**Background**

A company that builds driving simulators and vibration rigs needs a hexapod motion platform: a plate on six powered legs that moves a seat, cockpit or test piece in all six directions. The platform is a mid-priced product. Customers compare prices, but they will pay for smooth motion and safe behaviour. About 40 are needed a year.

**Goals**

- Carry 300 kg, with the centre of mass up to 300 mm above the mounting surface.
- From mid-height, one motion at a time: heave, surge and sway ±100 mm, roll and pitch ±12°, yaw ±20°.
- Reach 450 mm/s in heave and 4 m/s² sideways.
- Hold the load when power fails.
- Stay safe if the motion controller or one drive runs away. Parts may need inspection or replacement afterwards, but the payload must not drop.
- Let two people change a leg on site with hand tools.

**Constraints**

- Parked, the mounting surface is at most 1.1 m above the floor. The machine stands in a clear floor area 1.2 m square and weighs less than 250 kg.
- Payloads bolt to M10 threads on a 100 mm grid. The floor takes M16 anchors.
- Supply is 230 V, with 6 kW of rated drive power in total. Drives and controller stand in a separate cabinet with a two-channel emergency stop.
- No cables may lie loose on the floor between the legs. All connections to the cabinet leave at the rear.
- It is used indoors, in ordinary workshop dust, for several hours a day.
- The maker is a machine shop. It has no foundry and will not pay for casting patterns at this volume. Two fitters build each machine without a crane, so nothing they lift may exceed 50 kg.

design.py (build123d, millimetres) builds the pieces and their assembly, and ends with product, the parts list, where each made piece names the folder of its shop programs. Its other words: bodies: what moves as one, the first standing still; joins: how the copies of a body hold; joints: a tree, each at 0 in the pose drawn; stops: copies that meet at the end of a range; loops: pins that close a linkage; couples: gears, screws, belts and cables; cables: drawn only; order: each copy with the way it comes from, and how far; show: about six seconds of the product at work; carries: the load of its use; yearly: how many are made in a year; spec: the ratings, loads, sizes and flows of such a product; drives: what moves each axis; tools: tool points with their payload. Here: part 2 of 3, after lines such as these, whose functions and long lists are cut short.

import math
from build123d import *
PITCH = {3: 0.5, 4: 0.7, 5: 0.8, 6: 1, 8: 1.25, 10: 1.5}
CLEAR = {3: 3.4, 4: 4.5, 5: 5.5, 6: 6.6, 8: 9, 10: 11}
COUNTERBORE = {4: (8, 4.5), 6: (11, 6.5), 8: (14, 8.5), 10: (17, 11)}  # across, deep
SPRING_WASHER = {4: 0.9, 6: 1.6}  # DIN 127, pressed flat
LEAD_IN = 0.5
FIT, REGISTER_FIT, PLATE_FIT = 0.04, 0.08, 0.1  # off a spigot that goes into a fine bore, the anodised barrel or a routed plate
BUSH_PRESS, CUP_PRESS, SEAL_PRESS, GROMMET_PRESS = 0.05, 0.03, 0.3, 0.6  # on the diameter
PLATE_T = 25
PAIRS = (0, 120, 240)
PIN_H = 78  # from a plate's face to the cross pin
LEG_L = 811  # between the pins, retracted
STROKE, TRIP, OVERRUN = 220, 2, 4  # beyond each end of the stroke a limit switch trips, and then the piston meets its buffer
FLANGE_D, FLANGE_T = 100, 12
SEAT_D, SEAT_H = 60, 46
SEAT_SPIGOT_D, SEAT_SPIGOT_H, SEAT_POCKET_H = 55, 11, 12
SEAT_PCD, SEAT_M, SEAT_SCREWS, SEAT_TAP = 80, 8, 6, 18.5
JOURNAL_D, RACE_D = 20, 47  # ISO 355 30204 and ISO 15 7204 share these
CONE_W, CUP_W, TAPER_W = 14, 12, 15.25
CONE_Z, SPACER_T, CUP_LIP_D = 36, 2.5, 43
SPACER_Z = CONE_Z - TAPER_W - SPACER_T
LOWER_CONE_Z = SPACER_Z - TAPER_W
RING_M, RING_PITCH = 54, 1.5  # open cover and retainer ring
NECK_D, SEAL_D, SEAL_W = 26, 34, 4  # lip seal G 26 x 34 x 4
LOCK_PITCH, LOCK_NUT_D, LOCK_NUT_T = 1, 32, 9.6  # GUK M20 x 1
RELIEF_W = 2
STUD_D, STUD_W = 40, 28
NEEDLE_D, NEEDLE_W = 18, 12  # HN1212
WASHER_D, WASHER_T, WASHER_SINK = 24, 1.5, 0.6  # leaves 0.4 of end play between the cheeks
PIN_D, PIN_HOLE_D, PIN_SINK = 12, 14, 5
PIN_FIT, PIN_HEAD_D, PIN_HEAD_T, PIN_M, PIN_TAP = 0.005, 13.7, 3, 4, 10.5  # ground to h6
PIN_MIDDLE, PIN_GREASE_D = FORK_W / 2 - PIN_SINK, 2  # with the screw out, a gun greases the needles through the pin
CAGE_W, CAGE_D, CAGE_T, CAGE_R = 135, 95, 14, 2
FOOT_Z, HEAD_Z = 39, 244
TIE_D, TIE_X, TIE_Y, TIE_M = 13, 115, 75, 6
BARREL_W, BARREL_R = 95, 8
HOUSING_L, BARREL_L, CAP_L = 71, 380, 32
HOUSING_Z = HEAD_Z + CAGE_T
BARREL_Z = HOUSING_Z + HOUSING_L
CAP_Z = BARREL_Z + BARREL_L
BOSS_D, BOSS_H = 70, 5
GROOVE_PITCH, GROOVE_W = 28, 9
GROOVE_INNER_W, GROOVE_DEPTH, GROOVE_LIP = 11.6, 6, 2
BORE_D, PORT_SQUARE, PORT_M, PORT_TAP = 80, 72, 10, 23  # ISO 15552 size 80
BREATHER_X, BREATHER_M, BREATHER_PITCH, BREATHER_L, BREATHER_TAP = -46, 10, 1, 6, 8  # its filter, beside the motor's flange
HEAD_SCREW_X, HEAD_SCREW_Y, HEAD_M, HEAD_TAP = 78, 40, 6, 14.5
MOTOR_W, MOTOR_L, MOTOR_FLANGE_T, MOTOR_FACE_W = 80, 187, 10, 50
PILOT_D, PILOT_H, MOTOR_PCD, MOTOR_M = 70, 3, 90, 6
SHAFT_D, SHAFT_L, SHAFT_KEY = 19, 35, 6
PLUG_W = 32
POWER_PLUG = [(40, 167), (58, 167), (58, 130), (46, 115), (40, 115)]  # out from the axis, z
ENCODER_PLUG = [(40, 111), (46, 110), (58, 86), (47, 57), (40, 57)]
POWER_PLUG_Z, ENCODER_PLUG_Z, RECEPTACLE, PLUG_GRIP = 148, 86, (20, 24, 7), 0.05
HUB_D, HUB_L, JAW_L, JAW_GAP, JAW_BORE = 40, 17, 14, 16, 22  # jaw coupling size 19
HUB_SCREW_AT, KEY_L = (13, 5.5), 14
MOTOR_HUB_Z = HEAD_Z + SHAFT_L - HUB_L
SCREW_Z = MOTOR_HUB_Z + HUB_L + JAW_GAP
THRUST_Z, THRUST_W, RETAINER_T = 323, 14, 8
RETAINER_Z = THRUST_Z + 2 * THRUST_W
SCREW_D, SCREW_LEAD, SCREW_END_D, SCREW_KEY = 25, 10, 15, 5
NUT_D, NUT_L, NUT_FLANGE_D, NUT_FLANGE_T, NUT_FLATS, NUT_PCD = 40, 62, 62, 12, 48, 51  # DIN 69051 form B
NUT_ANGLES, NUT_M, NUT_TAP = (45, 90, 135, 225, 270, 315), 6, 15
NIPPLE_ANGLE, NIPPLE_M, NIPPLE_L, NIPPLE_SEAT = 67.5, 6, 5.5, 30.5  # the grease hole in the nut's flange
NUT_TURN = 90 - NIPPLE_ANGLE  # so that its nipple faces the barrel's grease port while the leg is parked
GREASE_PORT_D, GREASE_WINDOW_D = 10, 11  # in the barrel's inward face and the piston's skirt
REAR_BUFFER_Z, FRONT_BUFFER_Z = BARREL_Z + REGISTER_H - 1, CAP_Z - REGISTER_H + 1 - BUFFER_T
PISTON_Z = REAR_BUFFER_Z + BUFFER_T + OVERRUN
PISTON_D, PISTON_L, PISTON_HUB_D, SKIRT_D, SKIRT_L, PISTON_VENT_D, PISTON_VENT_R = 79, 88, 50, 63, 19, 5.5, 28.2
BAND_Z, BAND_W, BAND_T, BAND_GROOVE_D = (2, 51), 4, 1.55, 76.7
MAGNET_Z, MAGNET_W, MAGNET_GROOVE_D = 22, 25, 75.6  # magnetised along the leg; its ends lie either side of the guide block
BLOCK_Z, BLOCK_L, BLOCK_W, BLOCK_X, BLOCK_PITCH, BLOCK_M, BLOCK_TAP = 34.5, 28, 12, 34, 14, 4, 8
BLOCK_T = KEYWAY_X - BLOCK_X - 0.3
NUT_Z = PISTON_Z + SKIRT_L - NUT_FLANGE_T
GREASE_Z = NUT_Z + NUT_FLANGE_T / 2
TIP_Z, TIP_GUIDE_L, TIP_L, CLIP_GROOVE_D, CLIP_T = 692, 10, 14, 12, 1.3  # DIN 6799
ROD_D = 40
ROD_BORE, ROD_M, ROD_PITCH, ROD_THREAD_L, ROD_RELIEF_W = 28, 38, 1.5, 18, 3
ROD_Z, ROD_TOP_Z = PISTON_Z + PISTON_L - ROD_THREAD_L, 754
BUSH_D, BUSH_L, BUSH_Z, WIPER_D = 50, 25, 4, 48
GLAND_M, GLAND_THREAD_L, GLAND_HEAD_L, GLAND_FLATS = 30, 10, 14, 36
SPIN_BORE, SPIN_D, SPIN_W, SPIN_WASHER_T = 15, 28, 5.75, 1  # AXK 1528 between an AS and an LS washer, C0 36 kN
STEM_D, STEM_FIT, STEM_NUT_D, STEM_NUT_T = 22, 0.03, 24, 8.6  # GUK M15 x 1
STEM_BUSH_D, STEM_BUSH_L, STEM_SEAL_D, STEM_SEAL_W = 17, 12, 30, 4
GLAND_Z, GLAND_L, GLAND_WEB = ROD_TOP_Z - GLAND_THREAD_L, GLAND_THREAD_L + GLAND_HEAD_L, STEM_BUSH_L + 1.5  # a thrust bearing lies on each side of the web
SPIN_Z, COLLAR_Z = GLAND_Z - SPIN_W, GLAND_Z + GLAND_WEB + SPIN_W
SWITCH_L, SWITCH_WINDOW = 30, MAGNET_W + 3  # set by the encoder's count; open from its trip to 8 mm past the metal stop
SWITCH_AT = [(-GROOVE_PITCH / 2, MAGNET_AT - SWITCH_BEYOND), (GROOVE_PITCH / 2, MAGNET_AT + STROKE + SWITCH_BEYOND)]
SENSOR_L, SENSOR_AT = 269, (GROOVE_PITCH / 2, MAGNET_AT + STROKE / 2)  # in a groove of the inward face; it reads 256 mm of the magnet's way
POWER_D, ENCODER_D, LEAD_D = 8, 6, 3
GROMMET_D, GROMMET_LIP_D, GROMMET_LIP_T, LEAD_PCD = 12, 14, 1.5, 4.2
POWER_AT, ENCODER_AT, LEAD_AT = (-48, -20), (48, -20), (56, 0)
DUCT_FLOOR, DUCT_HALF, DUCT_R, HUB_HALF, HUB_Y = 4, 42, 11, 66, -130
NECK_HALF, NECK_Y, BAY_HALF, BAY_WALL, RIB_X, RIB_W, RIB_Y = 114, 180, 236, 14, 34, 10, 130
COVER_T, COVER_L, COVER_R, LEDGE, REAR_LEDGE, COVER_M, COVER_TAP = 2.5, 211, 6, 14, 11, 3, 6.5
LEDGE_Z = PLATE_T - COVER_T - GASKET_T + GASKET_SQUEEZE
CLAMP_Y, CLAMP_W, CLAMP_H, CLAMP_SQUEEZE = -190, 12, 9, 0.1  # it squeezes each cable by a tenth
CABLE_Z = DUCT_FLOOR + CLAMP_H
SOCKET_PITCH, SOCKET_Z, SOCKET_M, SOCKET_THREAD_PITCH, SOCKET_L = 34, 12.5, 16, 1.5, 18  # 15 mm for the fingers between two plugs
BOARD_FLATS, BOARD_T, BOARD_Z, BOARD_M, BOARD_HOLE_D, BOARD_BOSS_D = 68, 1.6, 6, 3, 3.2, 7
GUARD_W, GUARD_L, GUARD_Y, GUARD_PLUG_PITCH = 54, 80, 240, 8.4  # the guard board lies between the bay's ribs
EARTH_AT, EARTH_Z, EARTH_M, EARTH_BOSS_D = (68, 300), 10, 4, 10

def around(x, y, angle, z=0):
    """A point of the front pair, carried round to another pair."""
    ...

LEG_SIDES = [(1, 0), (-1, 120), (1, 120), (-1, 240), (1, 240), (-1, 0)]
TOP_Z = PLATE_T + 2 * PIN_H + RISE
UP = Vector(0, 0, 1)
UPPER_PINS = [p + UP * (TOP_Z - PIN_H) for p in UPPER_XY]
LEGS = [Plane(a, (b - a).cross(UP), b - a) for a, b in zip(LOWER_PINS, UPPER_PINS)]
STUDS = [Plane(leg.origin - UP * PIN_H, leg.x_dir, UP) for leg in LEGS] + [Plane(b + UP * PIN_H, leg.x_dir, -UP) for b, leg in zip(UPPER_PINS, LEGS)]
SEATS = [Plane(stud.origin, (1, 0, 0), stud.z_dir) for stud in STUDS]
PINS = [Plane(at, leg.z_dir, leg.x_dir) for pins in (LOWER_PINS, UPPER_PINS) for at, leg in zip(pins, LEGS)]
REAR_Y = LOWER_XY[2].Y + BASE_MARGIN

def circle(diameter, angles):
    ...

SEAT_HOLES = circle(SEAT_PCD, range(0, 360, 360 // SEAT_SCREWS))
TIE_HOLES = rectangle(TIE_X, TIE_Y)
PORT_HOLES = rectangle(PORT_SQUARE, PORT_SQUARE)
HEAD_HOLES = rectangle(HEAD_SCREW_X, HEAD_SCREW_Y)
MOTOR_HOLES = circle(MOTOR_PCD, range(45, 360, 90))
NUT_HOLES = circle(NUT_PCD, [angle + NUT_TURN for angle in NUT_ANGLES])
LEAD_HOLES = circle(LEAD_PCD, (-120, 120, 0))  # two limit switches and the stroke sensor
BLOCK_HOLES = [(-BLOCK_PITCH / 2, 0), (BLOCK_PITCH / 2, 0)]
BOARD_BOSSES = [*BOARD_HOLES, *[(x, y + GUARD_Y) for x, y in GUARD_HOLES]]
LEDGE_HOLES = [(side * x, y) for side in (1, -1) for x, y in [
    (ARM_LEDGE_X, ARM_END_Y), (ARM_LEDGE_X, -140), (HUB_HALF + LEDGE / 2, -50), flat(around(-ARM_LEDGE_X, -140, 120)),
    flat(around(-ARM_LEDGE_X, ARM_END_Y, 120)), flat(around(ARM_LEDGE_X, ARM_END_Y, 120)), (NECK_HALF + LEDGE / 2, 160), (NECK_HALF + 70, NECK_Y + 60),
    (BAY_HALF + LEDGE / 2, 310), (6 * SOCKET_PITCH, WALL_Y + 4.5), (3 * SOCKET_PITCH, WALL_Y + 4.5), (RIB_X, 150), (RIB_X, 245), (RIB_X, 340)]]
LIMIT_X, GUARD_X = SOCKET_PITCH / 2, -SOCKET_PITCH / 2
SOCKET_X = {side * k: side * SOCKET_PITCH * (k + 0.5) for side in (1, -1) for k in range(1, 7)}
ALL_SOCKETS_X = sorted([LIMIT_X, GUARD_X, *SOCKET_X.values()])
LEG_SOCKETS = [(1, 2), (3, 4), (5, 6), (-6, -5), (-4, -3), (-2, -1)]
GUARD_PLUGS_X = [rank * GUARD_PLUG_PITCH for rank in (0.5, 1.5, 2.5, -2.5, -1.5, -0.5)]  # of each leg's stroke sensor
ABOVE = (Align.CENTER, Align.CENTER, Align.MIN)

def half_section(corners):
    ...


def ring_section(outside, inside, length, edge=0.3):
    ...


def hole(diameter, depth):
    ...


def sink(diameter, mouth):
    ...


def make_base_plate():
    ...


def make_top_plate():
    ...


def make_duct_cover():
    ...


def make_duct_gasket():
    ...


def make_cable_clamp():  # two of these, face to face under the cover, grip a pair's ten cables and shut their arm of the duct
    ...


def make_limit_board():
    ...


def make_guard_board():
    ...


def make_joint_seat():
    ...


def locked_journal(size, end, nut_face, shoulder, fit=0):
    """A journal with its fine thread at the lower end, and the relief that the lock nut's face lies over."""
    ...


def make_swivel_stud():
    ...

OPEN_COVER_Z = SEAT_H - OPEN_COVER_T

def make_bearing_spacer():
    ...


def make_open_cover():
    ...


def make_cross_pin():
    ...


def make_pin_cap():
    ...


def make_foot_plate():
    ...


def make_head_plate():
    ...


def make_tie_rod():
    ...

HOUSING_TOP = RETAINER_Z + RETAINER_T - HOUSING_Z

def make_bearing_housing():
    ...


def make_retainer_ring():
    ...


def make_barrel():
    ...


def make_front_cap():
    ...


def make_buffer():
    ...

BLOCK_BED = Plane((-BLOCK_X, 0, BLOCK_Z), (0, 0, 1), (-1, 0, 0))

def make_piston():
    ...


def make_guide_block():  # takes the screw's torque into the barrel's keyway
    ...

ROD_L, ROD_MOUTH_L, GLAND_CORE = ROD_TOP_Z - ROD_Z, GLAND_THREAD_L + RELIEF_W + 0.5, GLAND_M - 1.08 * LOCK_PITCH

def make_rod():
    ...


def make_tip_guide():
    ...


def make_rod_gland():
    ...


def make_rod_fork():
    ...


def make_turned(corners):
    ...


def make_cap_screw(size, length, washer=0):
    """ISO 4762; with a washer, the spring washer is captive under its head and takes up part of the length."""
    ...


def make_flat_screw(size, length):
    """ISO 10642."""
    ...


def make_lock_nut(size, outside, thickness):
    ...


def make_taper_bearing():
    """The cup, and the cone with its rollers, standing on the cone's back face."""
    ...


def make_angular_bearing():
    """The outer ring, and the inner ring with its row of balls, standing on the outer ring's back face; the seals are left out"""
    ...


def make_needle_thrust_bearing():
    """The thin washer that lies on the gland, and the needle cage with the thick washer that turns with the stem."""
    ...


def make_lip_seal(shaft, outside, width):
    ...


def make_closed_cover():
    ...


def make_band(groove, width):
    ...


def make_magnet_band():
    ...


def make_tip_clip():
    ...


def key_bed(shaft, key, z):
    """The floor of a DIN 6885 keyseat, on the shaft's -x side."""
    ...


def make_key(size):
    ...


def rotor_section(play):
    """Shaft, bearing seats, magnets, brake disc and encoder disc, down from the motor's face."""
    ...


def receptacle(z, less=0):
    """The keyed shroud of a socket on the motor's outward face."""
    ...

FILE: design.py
def make_servo_motor():
    with BuildPart() as part:
        with BuildSketch():
            RectangleRounded(MOTOR_W, MOTOR_W, 3)
        extrude(amount=-MOTOR_FLANGE_T)
        with BuildSketch() as body:
            Rectangle(MOTOR_W, MOTOR_FACE_W)
            Rectangle(MOTOR_FACE_W, MOTOR_W)
            fillet([v for v in body.vertices() if max(abs(v.X), abs(v.Y)) < MOTOR_W / 2 - 1], 4)
        extrude(amount=-MOTOR_L)
        revolve(half_section([(0, 0), (PILOT_D - FIT, 0), (PILOT_D - FIT, PILOT_H, LEAD_IN), (0, PILOT_H)]), Axis.Z)
        with Locations(*MOTOR_HOLES):
            hole(CLEAR[MOTOR_M], MOTOR_FLANGE_T)
        revolve(half_section([*rotor_section(0.05), (0, PILOT_H + 0.05)]), Axis.Z, mode=Mode.SUBTRACT)
        add([receptacle(POWER_PLUG_Z), receptacle(ENCODER_PLUG_Z)])
    return part.part


def make_motor_shaft():
    with BuildPart() as part:
        revolve(half_section([*rotor_section(0), (SHAFT_D, PILOT_H), (SHAFT_D, SHAFT_L, LEAD_IN), (0, SHAFT_L)]), Axis.Z)
        add(key_bed(SHAFT_D, SHAFT_KEY, SHAFT_L - HUB_L / 2) * make_key(SHAFT_KEY), mode=Mode.SUBTRACT)
    return part.part


def make_plug(side_view, z):
    with BuildPart() as part:
        with BuildSketch(Plane.YZ):
            Polygon(*[(-out, height - HEAD_Z) for out, height in side_view], align=None)
        extrude(amount=PLUG_W / 2, both=True)
        add(receptacle(z, PLUG_GRIP), mode=Mode.SUBTRACT)
    return part.part


def jaws(start, count):
    """Sectors of 30 degrees, as the hubs' jaws and the spider's legs have them."""
    with BuildSketch() as sketch:
        with PolarLocations(0, count, start):
            Polygon((0, 0), *circle(2 * HUB_D, (-15, 15)), align=None)
        Circle(HUB_D / 2, mode=Mode.INTERSECT)
        Circle(JAW_BORE / 2, mode=Mode.SUBTRACT)
    return sketch.sketch


HUB_SCREW = Plane((*HUB_SCREW_AT, HUB_L / 2), (1, 0, 0), (0, 1, 0))


def make_coupling_hub(bore, key, first_jaw):
    with BuildPart() as part:
        revolve(half_section([(HUB_D, 0, LEAD_IN), (HUB_D, HUB_L), (bore, HUB_L, 0.3), (bore, 0, 0.3)]), Axis.Z)
        extrude(Pos(0, 0, HUB_L) * jaws(first_jaw, 3), JAW_L)
        Box(bore / 2 + 0.4 * key + 0.2, key, HUB_L, align=(Align.MAX, Align.CENTER, Align.MIN), mode=Mode.SUBTRACT)
        Box(HUB_D, 1.5, HUB_L, align=(Align.MIN, Align.CENTER, Align.MIN), mode=Mode.SUBTRACT)
        with Locations(HUB_SCREW):
            Cylinder(4.5, HUB_D, align=ABOVE, mode=Mode.SUBTRACT)
            hole(CLEAR[5], HUB_SCREW_AT[1])
            hole(5, HUB_D)
    return part.part


def make_coupling_spider():
    with BuildPart() as part:
        with BuildSketch():
            add(jaws(0, 6))
            Circle(JAW_BORE / 2)
            Circle(8, mode=Mode.SUBTRACT)
        extrude(amount=JAW_GAP - 1)
    return part.part


def make_ball_screw():  # bought with its ends machined; the ball track is left plain
    clip = TIP_Z + TIP_GUIDE_L
    corners = [(0, SCREW_Z), (SCREW_END_D, SCREW_Z, LEAD_IN), (SCREW_END_D, SCREW_Z + HUB_L),
               *locked_journal(JOURNAL_D, SCREW_Z + HUB_L, THRUST_Z, RETAINER_Z), (SCREW_D, RETAINER_Z), (SCREW_D, TIP_Z, LEAD_IN),
               (SCREW_END_D, TIP_Z), (SCREW_END_D, clip), (CLIP_GROOVE_D, clip), (CLIP_GROOVE_D, clip + CLIP_T + 0.05),
               (SCREW_END_D, clip + CLIP_T + 0.05), (SCREW_END_D, TIP_Z + TIP_L, LEAD_IN), (0, TIP_Z + TIP_L)]
    with BuildPart() as part:
        revolve(Pos(0, 0, -SCREW_Z) * half_section(corners), Axis.Z)
        add(key_bed(SCREW_END_D, SCREW_KEY, HUB_L / 2) * make_key(SCREW_KEY), mode=Mode.SUBTRACT)
    return part.part


NIPPLE_BED = Plane(around(NIPPLE_SEAT, 0, NIPPLE_ANGLE, NUT_FLANGE_T / 2), (0, 0, 1), around(1, 0, NIPPLE_ANGLE))


def make_ball_nut():
    with BuildPart() as part:
        revolve(half_section([(NUT_FLANGE_D, 0, LEAD_IN), (NUT_FLANGE_D, NUT_FLANGE_T, LEAD_IN), (NUT_D - FIT, NUT_FLANGE_T),
                              (NUT_D - FIT, NUT_L, 1), (SCREW_D + 0.1, NUT_L), (SCREW_D + 0.1, 0)]), Axis.Z)
        Box(NUT_FLATS, NUT_FLANGE_D, NUT_L, align=ABOVE, mode=Mode.INTERSECT)
        with Locations((0, 0, NUT_FLANGE_T)), Locations(*circle(NUT_PCD, NUT_ANGLES)):
            hole(CLEAR[NUT_M], NUT_FLANGE_T)
        with Locations(NIPPLE_BED):
            Cylinder(4.5, 1, align=ABOVE, mode=Mode.SUBTRACT)
            hole(NIPPLE_M, NIPPLE_L + 2)
            hole(3, NIPPLE_SEAT)
    return part.part


def make_grease_nipple():
    """DIN 3405 A, the flush funnel type."""
    with BuildPart() as part:
        with BuildSketch():
            RegularPolygon(3.5, 6, major_radius=False)
        extrude(amount=3)
        revolve(half_section([(0, -NIPPLE_L), (NIPPLE_M, -NIPPLE_L, 0.6), (NIPPLE_M, 0), (0, 0)]), Axis.Z)
        with Locations((0, 0, 3)):
            sink(2, 6)
    return part.part


def make_port_plug():
    shank = GREASE_PORT_D + GROMMET_PRESS
    return make_turned([(0, -6), (shank, -6, LEAD_IN), (shank, 0), (GREASE_PORT_D + 3, 0), (GREASE_PORT_D + 3, 1, LEAD_IN), (0, 1)])


def make_groove_sensor(length, ends):
    """It drops into the groove, along x; a hexagon key spreads the clamp at each of these ends against the lips."""
    clamps = [(end * (length / 2 - 4), 0) for end in ends]
    with BuildPart() as part:
        Box(length, GROOVE_W - 0.4, GROOVE_DEPTH - 0.2, align=ABOVE)
        with Locations(*clamps):
            Box(6, GROOVE_W + 0.06, GROOVE_DEPTH - 0.2, align=ABOVE)
        with BuildSketch(Plane.XY.offset(GROOVE_DEPTH)), Locations(*clamps):
            RegularPolygon(0.75, 6, major_radius=False)
        extrude(amount=-2, mode=Mode.SUBTRACT)
    return part.part


def make_breather():
    with BuildPart() as part:
        revolve(half_section([(0, 0), (BREATHER_M, 0), (BREATHER_M, BREATHER_L, 0.6), (6, BREATHER_L), (6, 3), (0, 3)]), Axis.Z)
        Box(BREATHER_M + 1, 1.2, 1.2, align=ABOVE, mode=Mode.SUBTRACT)
    return part.part


def make_grommet(cable, places):
    with BuildPart() as part:
        revolve(half_section([(0, -CAGE_T), (GROMMET_D + GROMMET_PRESS, -CAGE_T, LEAD_IN), (GROMMET_D + GROMMET_PRESS, 0), (GROMMET_LIP_D, 0),
                              (GROMMET_LIP_D, GROMMET_LIP_T, LEAD_IN), (0, GROMMET_LIP_T)]), Axis.Z)
        with Locations(*places):
            Hole(cable / 2)
    return part.part


def make_socket(barrel, pins):
    """A round push-pull panel socket with an M16 x 1.5 thread, its key and its pins."""
    with BuildPart() as part:
        revolve(half_section([(0, -SOCKET_L), (12, -SOCKET_L), (12, -BAY_WALL), (SOCKET_M, -BAY_WALL, 0.8), (SOCKET_M, 0), (barrel, 0),
                              (barrel, 15, LEAD_IN), (barrel - 3, 15), (barrel - 3, 6), (0, 6)]), Axis.Z)
        with BuildSketch():
            RegularPolygon(10, 6, major_radius=False)
        extrude(amount=3)
        with Locations((0, 0, 6)):
            with PolarLocations(barrel / 2 - 3.5, pins, 90 + 180 / pins):
                Cylinder(0.4, 6, align=ABOVE)
            with Locations((0, barrel / 2 - 1.5)):
                Box(1.5, 1.5, 8, align=ABOVE)
    return part.part


def make_earth_lug():
    with BuildPart() as part:
        with BuildSketch():
            Circle(4)
            Rectangle(4, 12, align=(Align.CENTER, Align.MIN))
            Circle(2.15, mode=Mode.SUBTRACT)
        extrude(amount=0.8)
        with Locations((0, 12, 2)):
            Cylinder(2.2, 8, rotation=(90, 0, 0))
    return part.part


# ================================================================ assembly
def each(frames, piece, *places):
    """Copies of a piece in every one of these frames, at every one of these places."""
    return [frame.location * (place.location if isinstance(place, Plane) else place) * piece for frame in frames for place in places or [Pos()]]


def up(z, points=((0, 0),)):
    return [Pos(x, y, z) for x, y in points]


def down(z, points=((0, 0),)):
    return [Pos(x, y, z) * Rot(180, 0, 0) for x, y in points]


if __name__ == "__main__":
    world = [Plane.XY]
    taper_cup, taper_cone = make_taper_bearing()
    thrust_outer, thrust_inner = make_angular_bearing()
    spin_outer, spin_inner = make_needle_thrust_bearing()
    lock_nut = make_lock_nut(JOURNAL_D, LOCK_NUT_D, LOCK_NUT_T)
    tapers = [*down(CONE_Z), *up(LOWER_CONE_Z)]
    thrusts = [*up(THRUST_Z + THRUST_W), *down(THRUST_Z + THRUST_W)]  # back to back
    spins = [*up(GLAND_Z + GLAND_WEB), *down(GLAND_Z)]  # one takes the push, the other the pull
    eye_faces = [Plane((side * (STUD_W / 2 - WASHER_SINK), 0, PIN_H), (0, 0, 1), (side, 0, 0)) for side in (-1, 1)]
    nut_place = Pos(0, 0, NUT_Z) * Rot(0, 0, NUT_TURN)
    motor_hub, screw_hub = Pos(0, 0, MOTOR_HUB_Z), Pos(0, 0, SCREW_Z + HUB_L) * Rot(180, 0, 0)
    block_bed = Pos(0, 0, PISTON_Z) * BLOCK_BED.location
    switch_beds = [Plane((BARREL_W / 2 - GROOVE_DEPTH, y, z), (0, 0, 1), (1, 0, 0)).location for y, z in SWITCH_AT]
    sensor_bed = Plane((SENSOR_AT[0], BARREL_W / 2 - GROOVE_DEPTH, SENSOR_AT[1]), (0, 0, 1), (0, 1, 0))
    sockets = {x: Plane((x, REAR_Y, SOCKET_Z), (1, 0, 0), (0, 1, 0)) for x in ALL_SOCKETS_X}
    foot_top = FOOT_Z + CAGE_T

    assembly = Compound(children=[
        Pos(0, 0, 0) * make_base_plate(),  # Base plate-1
        Pos(0, 0, TOP_Z) * make_top_plate(),  # Top plate-1
        *each(SEATS, make_joint_seat()),  # Joint seat
        *each(SEATS, make_cap_screw(SEAT_M, 20), *up(FLANGE_T - COUNTERBORE[SEAT_M][1], SEAT_HOLES)),  # Seat screw
        *each(STUDS, make_open_cover()),  # Open cover
        *each(SEATS, make_lip_seal(NECK_D, SEAL_D, SEAL_W), *up(OPEN_COVER_Z)),  # Swivel seal
        *each(SEATS, taper_cup, *tapers),  # Swivel bearing cup
        *each(SEATS, taper_cone, *tapers),  # Swivel bearing cone
        *each(SEATS, make_bearing_spacer(), *up(SPACER_Z)),  # Bearing spacer
        *each(SEATS, make_closed_cover(), *up(-SEAT_SPIGOT_H)),  # Closed cover
        *each(STUDS, make_swivel_stud()),  # Swivel stud
        *each(STUDS, lock_nut, *up(LOWER_CONE_Z - LOCK_NUT_T)),  # Swivel lock nut
        *each(STUDS, make_turned(ring_section(NEEDLE_D, PIN_D + 0.03, NEEDLE_W, LEAD_IN)), *[face.offset(-NEEDLE_W) for face in eye_faces]),  # Needle bearing
        *each(STUDS, make_turned(ring_section(WASHER_D, PIN_D + 0.25, WASHER_T)), *eye_faces),  # Thrust washer
        *each(PINS, make_cross_pin(), *up(-PIN_MIDDLE)),  # Cross pin
        *each(PINS, make_pin_cap(), *up(PIN_MIDDLE)),  # Pin cap
        *each(PINS, make_flat_screw(PIN_M, 12), *up(PIN_MIDDLE + PIN_HEAD_T)),  # Pin screw
        *each(LEGS, make_foot_plate()),  # Foot plate
        *each(LEGS, make_tie_rod(), *up(foot_top, TIE_HOLES)),  # Tie rod
        *each(LEGS, make_cap_screw(TIE_M, 25, SPRING_WASHER[TIE_M]), *up(HOUSING_Z, TIE_HOLES), *down(FOOT_Z, TIE_HOLES)),  # Tie rod screw
        *each(LEGS, make_head_plate(), *up(HEAD_Z)),  # Head plate
        *each(LEGS, make_cap_screw(HEAD_M, 20), *down(HEAD_Z + COUNTERBORE[HEAD_M][1], HEAD_HOLES)),  # Head plate screw
        *each(LEGS, make_breather(), *up(HEAD_Z, [(BREATHER_X, 0)])),  # Breather
        *each(LEGS, make_servo_motor(), *up(HEAD_Z)),  # Servo motor
        *each(LEGS, make_motor_shaft(), *up(HEAD_Z)),  # Motor shaft
        *each(LEGS, make_plug(POWER_PLUG, POWER_PLUG_Z), *up(HEAD_Z)),  # Power plug
        *each(LEGS, make_plug(ENCODER_PLUG, ENCODER_PLUG_Z), *up(HEAD_Z)),  # Encoder plug
        *each(LEGS, make_cap_screw(MOTOR_M, 20), *down(HEAD_Z - MOTOR_FLANGE_T, MOTOR_HOLES)),  # Motor screw
        *each(LEGS, make_key(SHAFT_KEY), key_bed(SHAFT_D, SHAFT_KEY, MOTOR_HUB_Z + HUB_L / 2)),  # Motor key
        *each(LEGS, make_coupling_hub(SHAFT_D, SHAFT_KEY, 30), motor_hub),  # Motor hub
        *each(LEGS, make_coupling_spider(), *up(MOTOR_HUB_Z + HUB_L + 0.5)),  # Coupling spider
        *each(LEGS, make_coupling_hub(SCREW_END_D, SCREW_KEY, 30), screw_hub),  # Screw hub
        *each(LEGS, make_cap_screw(5, 16), motor_hub * HUB_SCREW.location, screw_hub * HUB_SCREW.location),  # Hub screw
        *each(LEGS, make_key(SCREW_KEY), key_bed(SCREW_END_D, SCREW_KEY, SCREW_Z + HUB_L / 2)),  # Spindle key
        *each(LEGS, make_bearing_housing(), *up(HOUSING_Z)),  # Bearing housing
        *each(LEGS, make_cap_screw(PORT_M, 80), *down(HOUSING_Z + COUNTERBORE[PORT_M][1], PORT_HOLES)),  # Housing screw
        *each(LEGS, thrust_outer, *thrusts),  # Thrust bearing outer ring
        *each(LEGS, thrust_inner, *thrusts),  # Thrust bearing inner ring
        *each(LEGS, lock_nut, *up(THRUST_Z - LOCK_NUT_T)),  # Spindle lock nut
        *each(LEGS, make_retainer_ring(), *up(RETAINER_Z)),  # Retainer ring
        *each(LEGS, make_ball_screw(), *up(SCREW_Z)),  # Ball screw
        *each(LEGS, make_ball_nut(), nut_place),  # Ball nut
        *each(LEGS, make_grease_nipple(), nut_place * NIPPLE_BED.location),  # Grease nipple
        *each(LEGS, make_cap_screw(NUT_M, 25), *down(NUT_Z, NUT_HOLES)),  # Piston screw
        *each(LEGS, make_tip_guide(), *up(TIP_Z + 0.15)),  # Tip guide
        *each(LEGS, make_tip_clip(), *up(TIP_Z + TIP_GUIDE_L)),  # Tip clip
        *each(LEGS, make_piston(), *up(PISTON_Z)),  # Piston
        *each(LEGS, make_band(BAND_GROOVE_D, BAND_W), *[Pos(0, 0, PISTON_Z + z + 0.1) for z in BAND_Z]),  # Wear band
        *each(LEGS, make_magnet_band(), *up(PISTON_Z + MAGNET_Z + 0.1)),  # Magnet band
        *each(LEGS, make_guide_block(), block_bed),  # Guide block
        *each(LEGS, make_cap_screw(BLOCK_M, 12), *[block_bed * place for place in up(BLOCK_T - COUNTERBORE[BLOCK_M][1], BLOCK_HOLES)]),  # Block screw
        *each(LEGS, make_rod(), *up(ROD_Z)),  # Rod
        *each(LEGS, make_barrel(), *up(BARREL_Z)),  # Barrel
        *each(LEGS, make_port_plug(), Plane((0, BARREL_W / 2, GREASE_Z), z_dir=(0, 1, 0))),  # Port plug
        *each(LEGS, make_buffer(), *up(REAR_BUFFER_Z), *up(FRONT_BUFFER_Z)),  # Buffer
        *each(LEGS, make_front_cap(), *up(CAP_Z)),  # Front cap
        *each(LEGS, make_cap_screw(PORT_M, 40), *up(CAP_Z + CAP_L - COUNTERBORE[PORT_M][1], PORT_HOLES)),  # Front cap screw
        *each(LEGS, make_turned(ring_section(BUSH_D + BUSH_PRESS, ROD_D, BUSH_L, LEAD_IN)), *up(CAP_Z + BUSH_Z)),  # Rod bush
        *each(LEGS, make_lip_seal(ROD_D, WIPER_D, BOSS_H), *up(CAP_Z + CAP_L)),  # Rod wiper
        *each(LEGS, spin_outer, *spins),  # Fork bearing outer ring
        *each(LEGS, spin_inner, *spins),  # Fork bearing inner ring
        *each(LEGS, make_lock_nut(SPIN_BORE, STEM_NUT_D, STEM_NUT_T), *up(SPIN_Z - STEM_NUT_T)),  # Fork lock nut
        *each(LEGS, make_rod_gland(), *up(GLAND_Z)),  # Rod gland
        *each(LEGS, make_turned(ring_section(STEM_BUSH_D + BUSH_PRESS, SPIN_BORE, STEM_BUSH_L)), *down(GLAND_Z + GLAND_WEB - 1)),  # Stem bush
        *each(LEGS, make_lip_seal(STEM_D, STEM_SEAL_D, STEM_SEAL_W), *up(GLAND_Z + GLAND_L - STEM_SEAL_W)),  # Stem seal
        *each(LEGS, make_rod_fork(), *up(LEG_L)),  # Rod fork
        *each(LEGS, make_groove_sensor(SWITCH_L, [1]), *switch_beds),  # Limit switch
        *each(LEGS, make_groove_sensor(SENSOR_L, [-1, 1]), sensor_bed),  # Stroke sensor
        *each(LEGS, make_grommet(POWER_D, [(0, 0)]), *up(foot_top, [POWER_AT])),  # Power grommet
        *each(LEGS, make_grommet(ENCODER_D, [(0, 0)]), *up(foot_top, [ENCODER_AT])),  # Encoder grommet
        *each(LEGS, make_grommet(LEAD_D, LEAD_HOLES), *up(foot_top, [LEAD_AT]), *up(HOUSING_Z, [LEAD_AT])),  # Lead grommet
        *each(world, make_cable_clamp(), *[Rot(0, 0, angle) * Pos(0, CLAMP_Y, CABLE_Z) * Rot(flip, 0, 0) for flip in (0, 180) for angle in PAIRS]),  # Cable clamp
        Pos(0, 0, BOARD_Z) * make_limit_board(),  # Limit board-1
        Pos(0, GUARD_Y, BOARD_Z) * make_guard_board(),  # Guard board-1
        *each(world, make_cap_screw(BOARD_M, 6), *up(BOARD_Z + BOARD_T, BOARD_BOSSES)),  # Board screw
        *each([sockets[SOCKET_X[power]] for power, _ in LEG_SOCKETS], make_socket(17, 7)),  # Power socket
        *each([sockets[SOCKET_X[encoder]] for _, encoder in LEG_SOCKETS], make_socket(12, 8)),  # Encoder socket
        sockets[LIMIT_X].location * make_socket(12, 14),  # Limit socket-1
        sockets[GUARD_X].location * make_socket(12, 12),  # Guard socket-1
        Pos(*EARTH_AT, EARTH_Z) * make_earth_lug(),  # Earth lug-1
        Pos(*EARTH_AT, EARTH_Z + 0.8) * make_cap_screw(EARTH_M, 8, SPRING_WASHER[EARTH_M]),  # Earth screw-1
        Pos(0, 0, LEDGE_Z) * make_duct_gasket(),  # Duct gasket-1
        Pos(0, 0, PLATE_T - COVER_T) * make_duct_cover(),  # Duct cover-1
        *each(world, make_flat_screw(COVER_M, 8), *up(PLATE_T, LEDGE_HOLES)),  # Cover screw
    ])


# ================================================================ pieces
def made(folder, material, finish, *threads):
    return {"folder": folder, "material": material, "finish": finish, **({"threads": list(threads)} if threads else {})}


def bought(name, material, finish, grams, *threads):
    return {"bought": name, "material": material, "finish": finish, "grams": grams, **({"threads": list(threads)} if threads else {})}


def thread(male, size, pitch, start, end):
    start, end = [(0, 0, z) if isinstance(z, (int, float)) else z for z in (start, end)]
    return {"male": male, "d": size, "pitch": pitch, "from": list(start), "to": list(end)}


def hub_thread():
    return thread(False, 5, PITCH[5], (HUB_SCREW_AT[0], -0.75, HUB_L / 2), (HUB_SCREW_AT[0], -14, HUB_L / 2))


def socket_thread():
    return thread(True, SOCKET_M, SOCKET_THREAD_PITCH, 0, -BAY_WALL)


ALUMINIUM, FREE_STEEL = "aluminium 6061-T6", "free-cutting steel 11SMnPb30"
PLATE_GREY, LEG_GREY = "#6f747a paint", "#6c6c6e paint"
MOTOR = "AC servo motor, 80 frame, 1 kW 230 V 5.5 A, 3.18 N m at 3000 rpm, with 24 V 7 N m brake and 17-bit multi-turn absolute encoder"
BALL_SCREW = "ball screw 25 x 10 with flanged nut, ends machined"
TAPER = "tapered roller bearing 30204, 20 x 47 x 15.25"
THRUST = "angular contact ball bearing 7204 B 2RS, 20 x 47 x 14, greased for life, matched for light preload back to back"
SPIN = "needle thrust bearing AXK 1528 with washers AS 1528 and LS 1528, 15 x 28 x 5.75"
LOCK_NUT = bought("self-locking slotted bearing nut GUK M20 x 1", "steel", "zinc steel", 30, thread(False, JOURNAL_D, LOCK_PITCH, 0, LOCK_NUT_T))

pieces = {
    "Base plate": made("base_plate", ALUMINIUM, PLATE_GREY),
    "Top plate": made("top_plate", ALUMINIUM, PLATE_GREY),
    "Duct cover": made("duct_cover", "aluminium 5052-H32", PLATE_GREY),
    "Duct gasket": made("duct_gasket", "rubber NBR", "black rubber"),
    "Cable clamp": made("cable_clamp", "rubber NBR", "black rubber"),
    "Limit board": made("limit_board", "FR4", "green plastic"),
    "Guard board": made("guard_board", "FR4", "green plastic"),
    "Joint seat": made("joint_seat", "steel C45", "zinc steel", thread(False, RING_M, RING_PITCH, SEAT_H, CONE_Z)),
    "Swivel stud": made("swivel_stud", "alloy steel 42CrMo4", "zinc steel"),

    "Open cover": made("open_cover", FREE_STEEL, "zinc steel", thread(True, RING_M, RING_PITCH, SEAT_H, OPEN_COVER_Z)),
    "Bearing spacer": made("bearing_spacer", FREE_STEEL, "blackened steel"),
    "Cross pin": made("cross_pin", "case-hardening steel 16MnCr5", "blackened steel"),
    "Pin cap": made("pin_cap", FREE_STEEL, "blackened steel"),
    "Foot plate": made("foot_plate", "mild steel S235", LEG_GREY),
    "Head plate": made("head_plate", "mild steel S235", LEG_GREY, thread(False, BREATHER_M, BREATHER_PITCH, (BREATHER_X, 0, 0), (BREATHER_X, 0, BREATHER_TAP))),
    "Tie rod": made("tie_rod", "stainless steel 303", "stainless steel"),
    "Bearing housing": made("bearing_housing", ALUMINIUM, LEG_GREY, thread(False, RING_M, RING_PITCH, HOUSING_TOP, HOUSING_TOP - RETAINER_T)),
    "Retainer ring": made("retainer_ring", FREE_STEEL, "blackened steel", thread(True, RING_M, RING_PITCH, RETAINER_T, 1)),
    "Barrel": made("barrel", "aluminium 6063-T6", "aluminium"),
    "Front cap": made("front_cap", ALUMINIUM, LEG_GREY),
    "Buffer": made("buffer", "TPU", "#c0281e plastic"),
    "Piston": made("piston", ALUMINIUM, "aluminium", thread(False, ROD_M, ROD_PITCH, PISTON_L, PISTON_L - ROD_THREAD_L)),
    "Guide block": made("guide_block", "acetal (POM)", "white plastic"),
    "Tip guide": made("tip_guide", "acetal (POM)", "white plastic"),
    "Rod": made("rod", "steel C45", "chrome", thread(True, ROD_M, ROD_PITCH, 0, ROD_THREAD_L - ROD_RELIEF_W), thread(False, GLAND_M, LOCK_PITCH, ROD_L, ROD_L - ROD_MOUTH_L)),
    "Rod gland": made("rod_gland", FREE_STEEL, "zinc steel", thread(True, GLAND_M, LOCK_PITCH, 0, GLAND_THREAD_L - RELIEF_W)),
    "Rod fork": made("rod_fork", "alloy steel 42CrMo4", LEG_GREY),
    "Servo motor": bought(MOTOR, "aluminium", LEG_GREY, 3000),
    "Motor shaft": bought(MOTOR, "steel", "steel", 900),
    "Power plug": bought("servo motor power and brake plug, 6-pole, 250 V 20 A", "PA6-GF30 V0", "#6c6c6e plastic", 30),
    "Encoder plug": bought("servo motor encoder plug, 9-pole, shielded", "PA6-GF30 V0", "#6c6c6e plastic", 25),
    "Motor key": bought("parallel key DIN 6885 A 6 x 6 x 14", "steel", "steel", 4),
    "Spindle key": bought("parallel key DIN 6885 A 5 x 5 x 14", "steel", "steel", 3),
    "Motor hub": bought("jaw coupling clamp hub, size 19, bore 19 with keyway", "aluminium", "aluminium", 50, hub_thread()),
    "Screw hub": bought("jaw coupling clamp hub, size 19, bore 15 with keyway", "aluminium", "aluminium", 55, hub_thread()),
    "Coupling spider": bought("jaw coupling spider, size 19, polyurethane 98 Shore A, 17 N m", "TPU", "#c0281e plastic", 10),
    "Ball screw": bought(BALL_SCREW, "steel", "steel", 1400, thread(True, JOURNAL_D, LOCK_PITCH, HUB_L, THRUST_Z - SCREW_Z - RELIEF_W / 2)),
    "Ball nut": bought(BALL_SCREW, "steel", "steel", 480, thread(False, NIPPLE_M, PITCH[NIPPLE_M], NIPPLE_BED.origin, NIPPLE_BED.offset(-NIPPLE_L - 2).origin)),
    "Grease nipple": bought("funnel grease nipple DIN 3405 A M6", "steel", "zinc steel", 2, thread(True, NIPPLE_M, PITCH[NIPPLE_M], 0, -NIPPLE_L)),
    "Port plug": bought("push-in blanking plug for a 10 mm hole, NBR", "rubber NBR", "grey rubber", 1),
    "Rod bush": bought("self-lubricating bronze bush with graphite plugs, 40 x 50 x 25", "phosphor bronze", "bronze", 140),
    "Stem bush": bought("steel-backed PTFE plain bush 15 x 17 x 12", "steel", "steel", 4),
    "Stem seal": bought("lip seal G 22 x 30 x 4, NBR", "rubber NBR", "black rubber", 2),
    "Swivel bearing cup": bought(TAPER, "steel", "steel", 45),
    "Swivel bearing cone": bought(TAPER, "steel", "steel", 80),
    "Thrust bearing outer ring": bought(THRUST, "steel", "steel", 55),
    "Thrust bearing inner ring": bought(THRUST, "steel", "steel", 55),
    "Fork bearing outer ring": bought(SPIN, "steel", "steel", 3),
    "Fork bearing inner ring": bought(SPIN, "steel", "steel", 13),
    "Needle bearing": bought("full-complement drawn cup needle bearing HN1212, 12 x 18 x 12, C0 15 kN", "steel", "steel", 10),
    "Thrust washer": bought("steel-backed PTFE thrust washer 12 x 24 x 1.5", "steel", "steel", 4),
    "Swivel lock nut": LOCK_NUT,
    "Spindle lock nut": LOCK_NUT,
    "Fork lock nut": bought("self-locking slotted bearing nut GUK M15 x 1", "steel", "zinc steel", 15, thread(False, SPIN_BORE, LOCK_PITCH, 0, STEM_NUT_T)),
    "Swivel seal": bought("lip seal G 26 x 34 x 4, NBR", "rubber NBR", "black rubber", 2),
    "Closed cover": bought("end cover VK 45 x 7, NBR on a steel core", "rubber NBR", "black rubber", 12),
    "Rod wiper": bought("press-in rod wiper seal 40 x 48 x 5, NBR", "rubber NBR", "black rubber", 4),
    "Wear band": bought("bronze-filled PTFE guide band 4 x 1.55, cut from the roll", "PTFE", "#c9b27c plastic", 5) | {"flexible": True},
    "Magnet band": bought("self-adhesive rubber-bonded magnet band 25 x 1.55, cut from the roll", "rubber NBR", "black rubber", 32),
    "Limit switch": bought("magnetic reed limit switch with clamp, drop-in for T-slots, normally closed, 30 V 0.1 A, with 2-core lead and plug",
                           "PA6-GF30", "#3a3c3e plastic", 8),
    "Stroke sensor": bought("magnetic position sensor with two clamps, drop-in for T-slots, range 256 mm, linear to 0.3 mm, 1 ms, 24 V 25 mA, output 4 to 20 mA, "
                            "IP67, with 3-core lead and plug", "PA6-GF30", "#3a3c3e plastic", 30),
    "Breather": bought("sintered bronze breather plug M10 x 1, flush, slotted", "sintered bronze", "bronze", 2, thread(True, BREATHER_M, BREATHER_PITCH, 0, BREATHER_L)),
    "Power grommet": bought("split strain-relief grommet 12 mm for one 8 mm cable", "rubber NBR", "black rubber", 1),
    "Encoder grommet": bought("split strain-relief grommet 12 mm for one 6 mm cable", "rubber NBR", "black rubber", 2),
    "Lead grommet": bought("split strain-relief grommet 12 mm for three 3 mm cables", "rubber NBR", "black rubber", 2),
    "Power socket": bought("M17 push-pull panel socket, 7-pole snap-in insert, earth bonded to the shell, 630 V 20 A, M16 x 1.5 thread", "brass", "nickel", 35, socket_thread()),
    "Encoder socket": bought("M12 push-pull panel socket, 8-pole snap-in insert, 30 V 2 A, M16 x 1.5 thread", "brass", "nickel", 25, socket_thread()),
    "Limit socket": bought("M12 push-pull panel socket, 14-pole snap-in insert, 30 V 1.5 A, M16 x 1.5 thread", "brass", "nickel", 25, socket_thread()),
    "Guard socket": bought("M12 push-pull panel socket, 12-pole snap-in insert, 30 V 1.5 A, M16 x 1.5 thread", "brass", "nickel", 25, socket_thread()),
    "Earth lug": bought("crimp ring terminal M4, 1.5 mm2, for protective earth", "copper", "tin", 1),
    "Tie rod screw": bought("socket cap screw M6 x 25 with captive spring washer", "stainless steel", "stainless steel", 8, thread(True, TIE_M, PITCH[TIE_M], 0, SPRING_WASHER[TIE_M] - 25)),
    "Earth screw": bought("socket cap screw M4 x 8 with captive spring washer", "stainless steel", "stainless steel", 2, thread(True, EARTH_M, PITCH[EARTH_M], 0, SPRING_WASHER[EARTH_M] - 8)),
    "Seat screw": {"bought": "ISO4762 M8x20"},
    "Head plate screw": {"bought": "ISO4762 M6x20"},
    "Motor screw": {"bought": "ISO4762 M6x20"},
    "Housing screw": {"bought": "ISO4762 M10x80"},
    "Front cap screw": {"bought": "ISO4762 M10x40"},
    "Piston screw": {"bought": "ISO4762 M6x25"},
    "Block screw": {"bought": "ISO4762 M4x12"},
    "Hub screw": {"bought": "ISO4762 M5x16"},
    "Board screw": {"bought": "ISO4762 M3x6"},
    "Pin screw": {"bought": "ISO10642 M4x12", "finish": "blackened steel"},
    "Cover screw": {"bought": "ISO10642 M3x8"},
    "Tip clip": {"bought": "DIN6799 12"},
}


# ================================================================ bodies, joints and joins
def own(name, n, count=1):
    """The copies of a piece that belong to leg or joint n, which has so many of them."""
    return [f"{name}-{(n - 1) * count + k + 1}" for k in range(count)]


def one(name, n):
    return f"{name}-{n}"


def several(n, counts):
    return [copy for name, count in counts.items() for copy in own(name, n, count)]


IN_SEAT = {"Joint seat": 1, "Seat screw": SEAT_SCREWS, "Open cover": 1, "Swivel seal": 1, "Swivel bearing cup": 2, "Bearing spacer": 1, "Closed cover": 1}
ON_STUD = {"Swivel stud": 1, "Swivel bearing cone": 2, "Swivel lock nut": 1, "Needle bearing": 2, "Thrust washer": 2}
ON_PIN = {"Cross pin": 1, "Pin cap": 1, "Pin screw": 1}
IN_CYLINDER = {"Foot plate": 1, "Tie rod": 4, "Tie rod screw": 8, "Head plate": 1, "Head plate screw": 4, "Servo motor": 1, "Power plug": 1,
               "Encoder plug": 1, "Motor screw": 4, "Bearing housing": 1, "Housing screw": 4, "Thrust bearing outer ring": 2, "Retainer ring": 1,
               "Barrel": 1, "Buffer": 2, "Front cap": 1, "Front cap screw": 4, "Rod bush": 1, "Rod wiper": 1, "Limit switch": 2, "Breather": 1,
               "Stroke sensor": 1, "Port plug": 1, "Power grommet": 1, "Encoder grommet": 1, "Lead grommet": 2}
ON_SCREW = {"Ball screw": 1, "Motor shaft": 1, "Motor key": 1, "Motor hub": 1, "Coupling spider": 1, "Screw hub": 1, "Hub screw": 2, "Spindle key": 1,
            "Thrust bearing inner ring": 2, "Spindle lock nut": 1, "Tip guide": 1, "Tip clip": 1}
ON_ROD = {"Rod": 1, "Ball nut": 1, "Piston screw": 6, "Piston": 1, "Wear band": 2, "Magnet band": 1, "Guide block": 1, "Block screw": 2,
          "Grease nipple": 1, "Fork bearing outer ring": 2, "Rod gland": 1, "Stem bush": 1, "Stem seal": 1}
ON_FORK = {"Rod fork": 1, "Fork bearing inner ring": 2, "Fork lock nut": 1}
LEG_NUMBERS = range(1, 7)

# 3.18 N m rated and 9.5 N m peak on a 10 mm lead at 90 % efficiency; 3000 rpm gives 500 mm/s, and the brake holds 4.4 kN.
# The controller scales combined moves down to those angles: a slow tilt about the upper pins ends at 11 degrees, one about the payload's centre at 8.
# 300 kg, centred 300 mm above the plate, ask 1.1 kN of a leg at rest there, 2.5 kN at most inside the guard, and 3.6 kN with the rotor at 5 m/s2 sideways.
# In a runaway at 500 mm/s the drives brake 15 ms after the guard trips, and each leg stays 4 degrees off its upper swivel's axis, where the swivel's
# friction bends the fork's stem with 22 MPa. On the brakes alone, shut after 55 ms, the platform stops with 2.4 kN in a leg at most; a fork may
# then have passed its lock, and all six are inspected.
# One leg that runs into its end while the others hold brings up to 120 J, the payload's swing and weight included. Braked from its limit switch, it
# squeezes the buffer by 12 mm. Unbraked it takes 14 to 17 mm and 23 kN at most, of which 20 kN reach the pins' needles (30 kN) and 5 kN the ball nut.
# The buffer holds 140 J or more before metal meets.
RATED_N, PEAK_N, SPEED = 1800, 5400, 500

bodies = {"base": ["Base plate-1"] + [copy for n in LEG_NUMBERS for copy in several(n, IN_SEAT)],
          "platform": ["Top plate-1"] + [copy for n in LEG_NUMBERS for copy in several(n + 6, IN_SEAT)]}
joints, stops, loops, couples, drives, joins = [], [], [], [], [], []
for n, leg in zip(LEG_NUMBERS, LEGS):
    bodies |= {f"lower stud {n}": several(n, ON_STUD), f"cylinder {n}": several(n, IN_CYLINDER | ON_PIN), f"screw {n}": several(n, ON_SCREW),
               f"rod {n}": several(n, ON_ROD), f"fork {n}": several(n, ON_FORK) + several(n + 6, ON_PIN), f"upper stud {n}": several(n + 6, ON_STUD)}
    along, lower, upper = leg.z_dir, STUDS[n - 1], STUDS[n + 5]
    # The passive hinges have no range here, as they follow the legs. In use a lower swivel turns 24 degrees each way, a lower pin stands
    # 11 to 26 degrees off its swivel's axis and an upper pin 9 to 28; the forks are free to 75
    joints += [
        {"name": f"lower swivel {n}", "type": "hinge", "on": "base", "moves": f"lower stud {n}", "at": lower.origin + UP * SPACER_Z, "axis": UP},
        {"name": f"lower pin {n}", "type": "hinge", "on": f"lower stud {n}", "moves": f"cylinder {n}", "at": leg.origin, "axis": leg.x_dir},
        # The range is the controller's; limit switches and buffers lie beyond it. A leg that runs up alone from the parked pose trips the guard by 93 mm.
        {"name": f"leg {n}", "type": "slide", "on": f"cylinder {n}", "moves": f"rod {n}", "at": leg.origin + along * (CAP_Z + BUSH_Z), "axis": along,
         "range": [0, STROKE]},
        {"name": f"motor {n}", "type": "hinge", "on": f"cylinder {n}", "moves": f"screw {n}", "at": leg.origin + along * (THRUST_Z + THRUST_W), "axis": along},
        {"name": f"rod spin {n}", "type": "hinge", "on": f"rod {n}", "moves": f"fork {n}", "at": leg.origin + along * (GLAND_Z + GLAND_WEB / 2), "axis": along},
        {"name": f"upper pin {n}", "type": "hinge", "on": f"fork {n}", "moves": f"upper stud {n}", "at": UPPER_PINS[n - 1], "axis": leg.x_dir},
    ]
    if n == 1:
        joints.append({"name": "upper swivel 1", "type": "hinge", "on": "upper stud 1", "moves": "platform", "at": upper.origin - UP * SPACER_Z, "axis": UP})
    else:  # the same hinge as on leg 1, which closes a loop at each of its two bearings
        loops += [{"between": [f"upper stud {n}", "platform"], "at": upper.origin - UP * z, "axis": UP} for z in (CONE_Z - CONE_W / 2, LOWER_CONE_Z + CONE_W / 2)]
    couples.append({"follows": f"motor {n}", "drive": f"leg {n}", "ratio": -360 / SCREW_LEAD, "between": [one("Ball screw", n), one("Ball nut", n)], "unit": True})
    drives.append({"joint": f"leg {n}", "by": [one("Servo motor", n), one("Motor shaft", n)], "rated": RATED_N, "peak": PEAK_N, "speed": SPEED, "brake": True})
    rear_buffer, front_buffer = own("Buffer", n, 2)
    stops += [{"joint": f"leg {n}", "at": at, "between": [one("Piston", n), buffer]} for at, buffer in ((-OVERRUN, rear_buffer), (STROKE + OVERRUN, front_buffer))]
    foot_grommet, head_grommet = own("Lead grommet", n, 2)
    joins += [[one("Motor hub", n), one("Motor shaft", n), "clamp"], [one("Screw hub", n), one("Ball screw", n), "clamp"],
              [one("Rod bush", n), one("Front cap", n), "press"], [one("Rod wiper", n), one("Front cap", n), "press"],
              [one("Stem bush", n), one("Rod gland", n), "press"], [one("Stem seal", n), one("Rod gland", n), "press"],
              [one("Port plug", n), one("Barrel", n), "press"], [one("Magnet band", n), one("Piston", n), "glue"],
              [rear_buffer, one("Bearing housing", n), "glue"], [front_buffer, one("Front cap", n), "glue"],
              *[[sensor, one("Barrel", n), "clamp"] for sensor in several(n, {"Limit switch": 2, "Stroke sensor": 1})],
              # A plug is pushed on and then locked by its own catch, which isn't drawn
              [one("Power plug", n), one("Servo motor", n), "press"], [one("Encoder plug", n), one("Servo motor", n), "press"],
              [one("Power grommet", n), one("Foot plate", n), "press"], [one("Encoder grommet", n), one("Foot plate", n), "press"],
              [foot_grommet, one("Foot plate", n), "press"], [head_grommet, one("Head plate", n), "press"]]
for j in range(1, 13):
    joins += [[one("Swivel seal", j), one("Open cover", j), "press"], [one("Closed cover", j), one("Joint seat", j), "press"],
              *[[needle, one("Swivel stud", j), "press"] for needle in own("Needle bearing", j, 2)],
              *[[washer, one("Swivel stud", j), "glue"] for washer in own("Thrust washer", j, 2)]]


# ================================================================ order of assembly
# Every thread without a spring washer or a self-locking nut goes in with medium threadlocker, which isn't listed as a join
# The cables come made up and tested. They are laid between the halves of their clamps, and their inserts snap into the sockets from behind.
# A pin spanner reaches each open cover beside its stud's flats, and a cranked one each retainer ring, inside the buffer, once the nut is run up its screw.
# The shop's setting jig holds the six legs, their forks and the upper studs until the last pin is in.
# The guard board learns each stroke sensor's two ends as the six legs run up together, with 24 V on its teach line.
def put(copies, way=None, travel=30):
    copies = [copies] if isinstance(copies, str) else list(copies)
    return {"put": copies} if way is None else {"put": copies, "from": way, "travel": travel}


def group(name, *steps):
    return {"group": name, "steps": list(steps)}


def swivel_steps(j):
    out, across = STUDS[j - 1].z_dir, STUDS[j - 1].x_dir
    bearings = list(zip(own("Swivel bearing cup", j, 2), own("Swivel bearing cone", j, 2)))
    return [
        group(f"sealed cover {j}", put(one("Open cover", j)), put(one("Swivel seal", j), -out, 15)),
        group(f"cartridge {j}", put(one("Swivel stud", j)),
              *[put(copy, across * side, 20) for name in ("Needle bearing", "Thrust washer") for copy, side in zip(own(name, j, 2), (-1, 1))],
              put(f"@sealed cover {j}", -out, 60), put(bearings[0], -out, 50), put(one("Bearing spacer", j), -out, 35),
              put(bearings[1], -out, 30), put(one("Swivel lock nut", j), -out, 15)),
        group(f"joint {j}", put(one("Joint seat", j)), put(f"@cartridge {j}", out, 60), put(one("Closed cover", j), -out, 10)),
    ]


def mount_steps(j):
    out = STUDS[j - 1].z_dir
    return [put(f"@joint {j}", out, 20), put(own("Seat screw", j, SEAT_SCREWS), out, 30)]


def pin_steps(j):
    across = PINS[j - 1].z_dir
    return [put(one("Cross pin", j), -across, 62), put(one("Pin cap", j), across, 10), put(one("Pin screw", j), across, 16)]


def leg_steps(n):
    x, y, z = LEGS[n - 1].x_dir, LEGS[n - 1].y_dir, LEGS[n - 1].z_dir
    thrust = list(zip(own("Thrust bearing outer ring", n, 2), own("Thrust bearing inner ring", n, 2)))
    spin = list(zip(own("Fork bearing outer ring", n, 2), own("Fork bearing inner ring", n, 2)))
    hub_screws, buffers, tie_screws, grommets = own("Hub screw", n, 2), own("Buffer", n, 2), own("Tie rod screw", n, 8), own("Lead grommet", n, 2)
    return [
        group(f"piston set {n}", put(one("Piston", n)), {"put": own("Wear band", n, 2) + own("Magnet band", n), "in_place": "wound"},
              put(one("Guide block", n), -x, 15), put(own("Block screw", n, 2), -x, 20)),
        group(f"screw set {n}", put([one("Ball screw", n), one("Ball nut", n)]), put(f"@piston set {n}", z, 360), put(own("Piston screw", n, 6), -z, 50),
              put(one("Grease nipple", n), y, 16), put(one("Tip guide", n), z, 25), put(one("Tip clip", n), -x, 25), put(one("Rod", n), z, 285),
              put(one("Retainer ring", n), -z, 70), put(thrust[0], -z, 60), put(thrust[1], -z, 50), put(one("Spindle lock nut", n), -z, 35),
              put(one("Spindle key", n), -x, 10), put(one("Screw hub", n), -z, 25), put(hub_screws[1], -y, 25)),
        group(f"cap set {n}", put(one("Front cap", n)), put(one("Rod bush", n), -z, 62), put(one("Rod wiper", n), z, 10), put(buffers[1], -z, 25)),
        group(f"motor set {n}", put([one("Servo motor", n), one("Motor shaft", n)]), put(one("Motor key", n), -x, 10), put(one("Motor hub", n), z, 25),
              put(hub_screws[0], y, 25), put(one("Coupling spider", n), z, 20)),
        group(f"gland set {n}", put(one("Rod gland", n)), put(one("Stem bush", n), -z, 15), put(spin[0], z, 15), put(one("Stem seal", n), z, 10)),
        group(f"fork set {n}", put(one("Rod fork", n)), put(f"@gland set {n}", -z, 45), put(spin[1], -z, 20), put(one("Fork lock nut", n), -z, 15)),
        group(f"actuator {n}", put(one("Bearing housing", n)), put(buffers[0], z, 25), put(f"@screw set {n}", z, 100), put(one("Barrel", n), z, 440),
              put(own("Housing screw", n, 4), -z, 100), put(own("Limit switch", n, 2), x, 10), put([one("Stroke sensor", n), one("Port plug", n)], y, 10),
              put(f"@cap set {n}", z, 80), put(own("Front cap screw", n, 4), z, 55), put(f"@fork set {n}", z, 45),
              put(one("Head plate", n), -z, 15), put(own("Head plate screw", n, 4), -z, 30), put(one("Breather", n), -z, 10), put(grommets[1], z, 20),
              put(f"@motor set {n}", -z, 60), put(own("Motor screw", n, 4), -z, 25),
              put(own("Tie rod", n, 4), -z, 10), put(tie_screws[:4], z, 30), put(one("Foot plate", n), -z, 15), put(tie_screws[4:], -z, 30),
              put([one("Power grommet", n), one("Encoder grommet", n), grommets[0]], z, 20), put([one("Power plug", n), one("Encoder plug", n)], -y, 15)),
    ]


order = [
    put("Base plate-1"),
    put([*own("Power socket", 1, 6), *own("Encoder socket", 1, 6), "Limit socket-1", "Guard socket-1"], [0, 1, 0], 25),
    put(["Limit board-1", "Guard board-1"], UP), put(own("Board screw", 1, len(BOARD_BOSSES)), UP), put("Earth lug-1", UP), put("Earth screw-1", UP),
    put(own("Cable clamp", 1, 3), UP),
    *[step for n in LEG_NUMBERS for step in swivel_steps(n) + mount_steps(n)],
    *[step for n in LEG_NUMBERS for step in [*leg_steps(n), put(f"@actuator {n}", LEGS[n - 1].z_dir, 50), *pin_steps(n)]],
    put(own("Cable clamp", 2, 3), UP), put("Duct gasket-1", UP, 10), put("Duct cover-1", UP, 10), put(own("Cover screw", 1, len(LEDGE_HOLES)), UP, 20),
    *[step for n in LEG_NUMBERS for step in swivel_steps(n + 6)],
    group("top", put("Top plate-1"), *[step for n in LEG_NUMBERS for step in mount_steps(n + 6)]),
    put("@top", UP, 60),
    *[step for n in LEG_NUMBERS for step in pin_steps(n + 6)],
]


# ================================================================ cables
def run(body, frame, corners, radius):
    """Points with headings along straight stretches between corners, which are rounded to this radius."""
    points = [frame.from_local_coords(corner) for corner in corners]
    ways = [(b - a).normalized() for a, b in zip(points, points[1:])]
    through = [[body, points[0], ways[0]]]
    for corner, before, after in zip(points[1:], ways, ways[1:]):
        reach = radius * math.tan(math.radians(before.get_angle(after)) / 2)
        through += [[body, corner - before * reach, before], [body, corner + after * reach, after]]
    return through + [[body, points[-1], ways[-1]]]


# The free loops from a right leg's foot plate to the duct's mouth, inside and outside its joint. Their slack lies in a low bow behind the seat, and lets
# the swivel turn 105 degrees each way; a motor cable lies there in bends of about 45 mm.
INNER_LOOP = [(32, -439, 72), (48, -411, 38), (73, -378, 31), (85, -345, 40), (82, -319, 46)]
OUTER_LOOP = [(147, -458, 66), (145, -416, 42), (122, -370, 35), (102, -322, 35), (76, -283, 27)]
SWITCH_SHIFTS, SENSOR_SHIFT = [(-8, -1, 11), (-4, 1, 6)], (2, 4, 17)  # the thin leads run above the encoder's cable
CLAMP_OUT, CLAMP_IN = CLAMP_Y - CLAMP_W / 2, CLAMP_Y + CLAMP_W / 2
NECK_PITCH, FAN_Y, UNDER_Z, OVER_Z = 9, 210, DUCT_FLOOR + LEAD_D / 2, LEDGE_Z - LEAD_D / 2 - 0.5
PLUG_Z, GUARD_FRONT, GUARD_REAR, TRUNK_D = BOARD_Z + BOARD_T + 2, GUARD_Y - GUARD_L / 2, GUARD_Y + GUARD_L / 2, 6


def leg_cable(n, cable, colour, on_leg, lane, in_duct, shift=(0, 0, 0)):
    """Down the leg, round a free loop whose upper half turns with the swivel, through the clamp and along the duct."""
    (side, angle), radius = LEG_SIDES[n - 1], 3.4 * cable
    down_leg = run(f"cylinder {n}", LEGS[n - 1], on_leg, radius)
    along_duct = run("base", Plane.XY, [around(lane, CLAMP_OUT, angle, CABLE_Z), *in_duct], radius)
    free = [around(side * x + shift[0], y + shift[1], angle, z + shift[2]) for x, y, z in (OUTER_LOOP if side * on_leg[-1][0] > 0 else INNER_LOOP)]
    points = [down_leg[-1][1], *free, along_duct[0][1]]
    ways = [((b - a) / (b - a).length ** 2 + (c - b) / (c - b).length ** 2).normalized() for a, b, c in zip(points, points[1:], points[2:])]
    hanging = [list(point) for point in zip([f"lower stud {n}"] * 2 + ["base"] * 3, free, ways)]
    return {"d": cable, "finish": colour, "through": [*down_leg, *hanging, *along_duct]}


def into_socket(x, z=SOCKET_Z):
    return [(x, REAR_Y - SOCKET_L - 10, z), (x, REAR_Y - SOCKET_L, z)]


def out_of_arm(n, lane, x, z):
    """Corners from a lane of an arm onto the line that runs to the rear at x."""
    angle = LEG_SIDES[n - 1][1]
    start, way = around(lane, 0, angle, z), around(0, 1, angle)
    return [start + way * ((x - start.X) / way.X)] if angle else [(lane, HUB_Y, z), (x, HUB_Y / 2, z)]


def to_socket(n, lane, number):
    """Side by side past the board and through the neck, and fanned out to the back of a socket."""
    rank, x = abs(number) - 1, SOCKET_X[number]
    neck, fan = math.copysign(SOCKET_X[1] + rank * NECK_PITCH, x), FAN_Y - 4 * rank
    fanned = [(neck, fan, CABLE_Z), (x, fan + abs(x - neck), SOCKET_Z)] if rank else []
    return [*out_of_arm(n, lane, neck, CABLE_Z), *fanned, (x, REAR_Y - SOCKET_L, SOCKET_Z)]


def to_board(n, lane, plug_lane):
    """Under the thick cables to a plug of the limit board."""
    edge = -BOARD_FLATS / 2
    return [around(x, y, LEG_SIDES[n - 1][1], z) for x, y, z in ((lane, CLAMP_IN + 5, CABLE_Z), (lane, CLAMP_IN + 25, UNDER_Z), (plug_lane, edge - 60, UNDER_Z),
                                                                 (plug_lane, edge - 20, UNDER_Z), (plug_lane, edge - 6, PLUG_Z), (plug_lane, edge, PLUG_Z))]


def to_guard(n, lane):
    """Over the thick cables and the limit board, and down to a plug of the guard board."""
    angle, x = LEG_SIDES[n - 1][1], GUARD_PLUGS_X[n - 1]
    return [around(lane, CLAMP_IN + 5, angle, CABLE_Z), around(lane, CLAMP_IN + 30, angle, OVER_Z), *out_of_arm(n, lane, x, OVER_Z),
            (x, GUARD_FRONT - 45, OVER_Z), (x, GUARD_FRONT - 15, PLUG_Z), (x, GUARD_FRONT, PLUG_Z)]
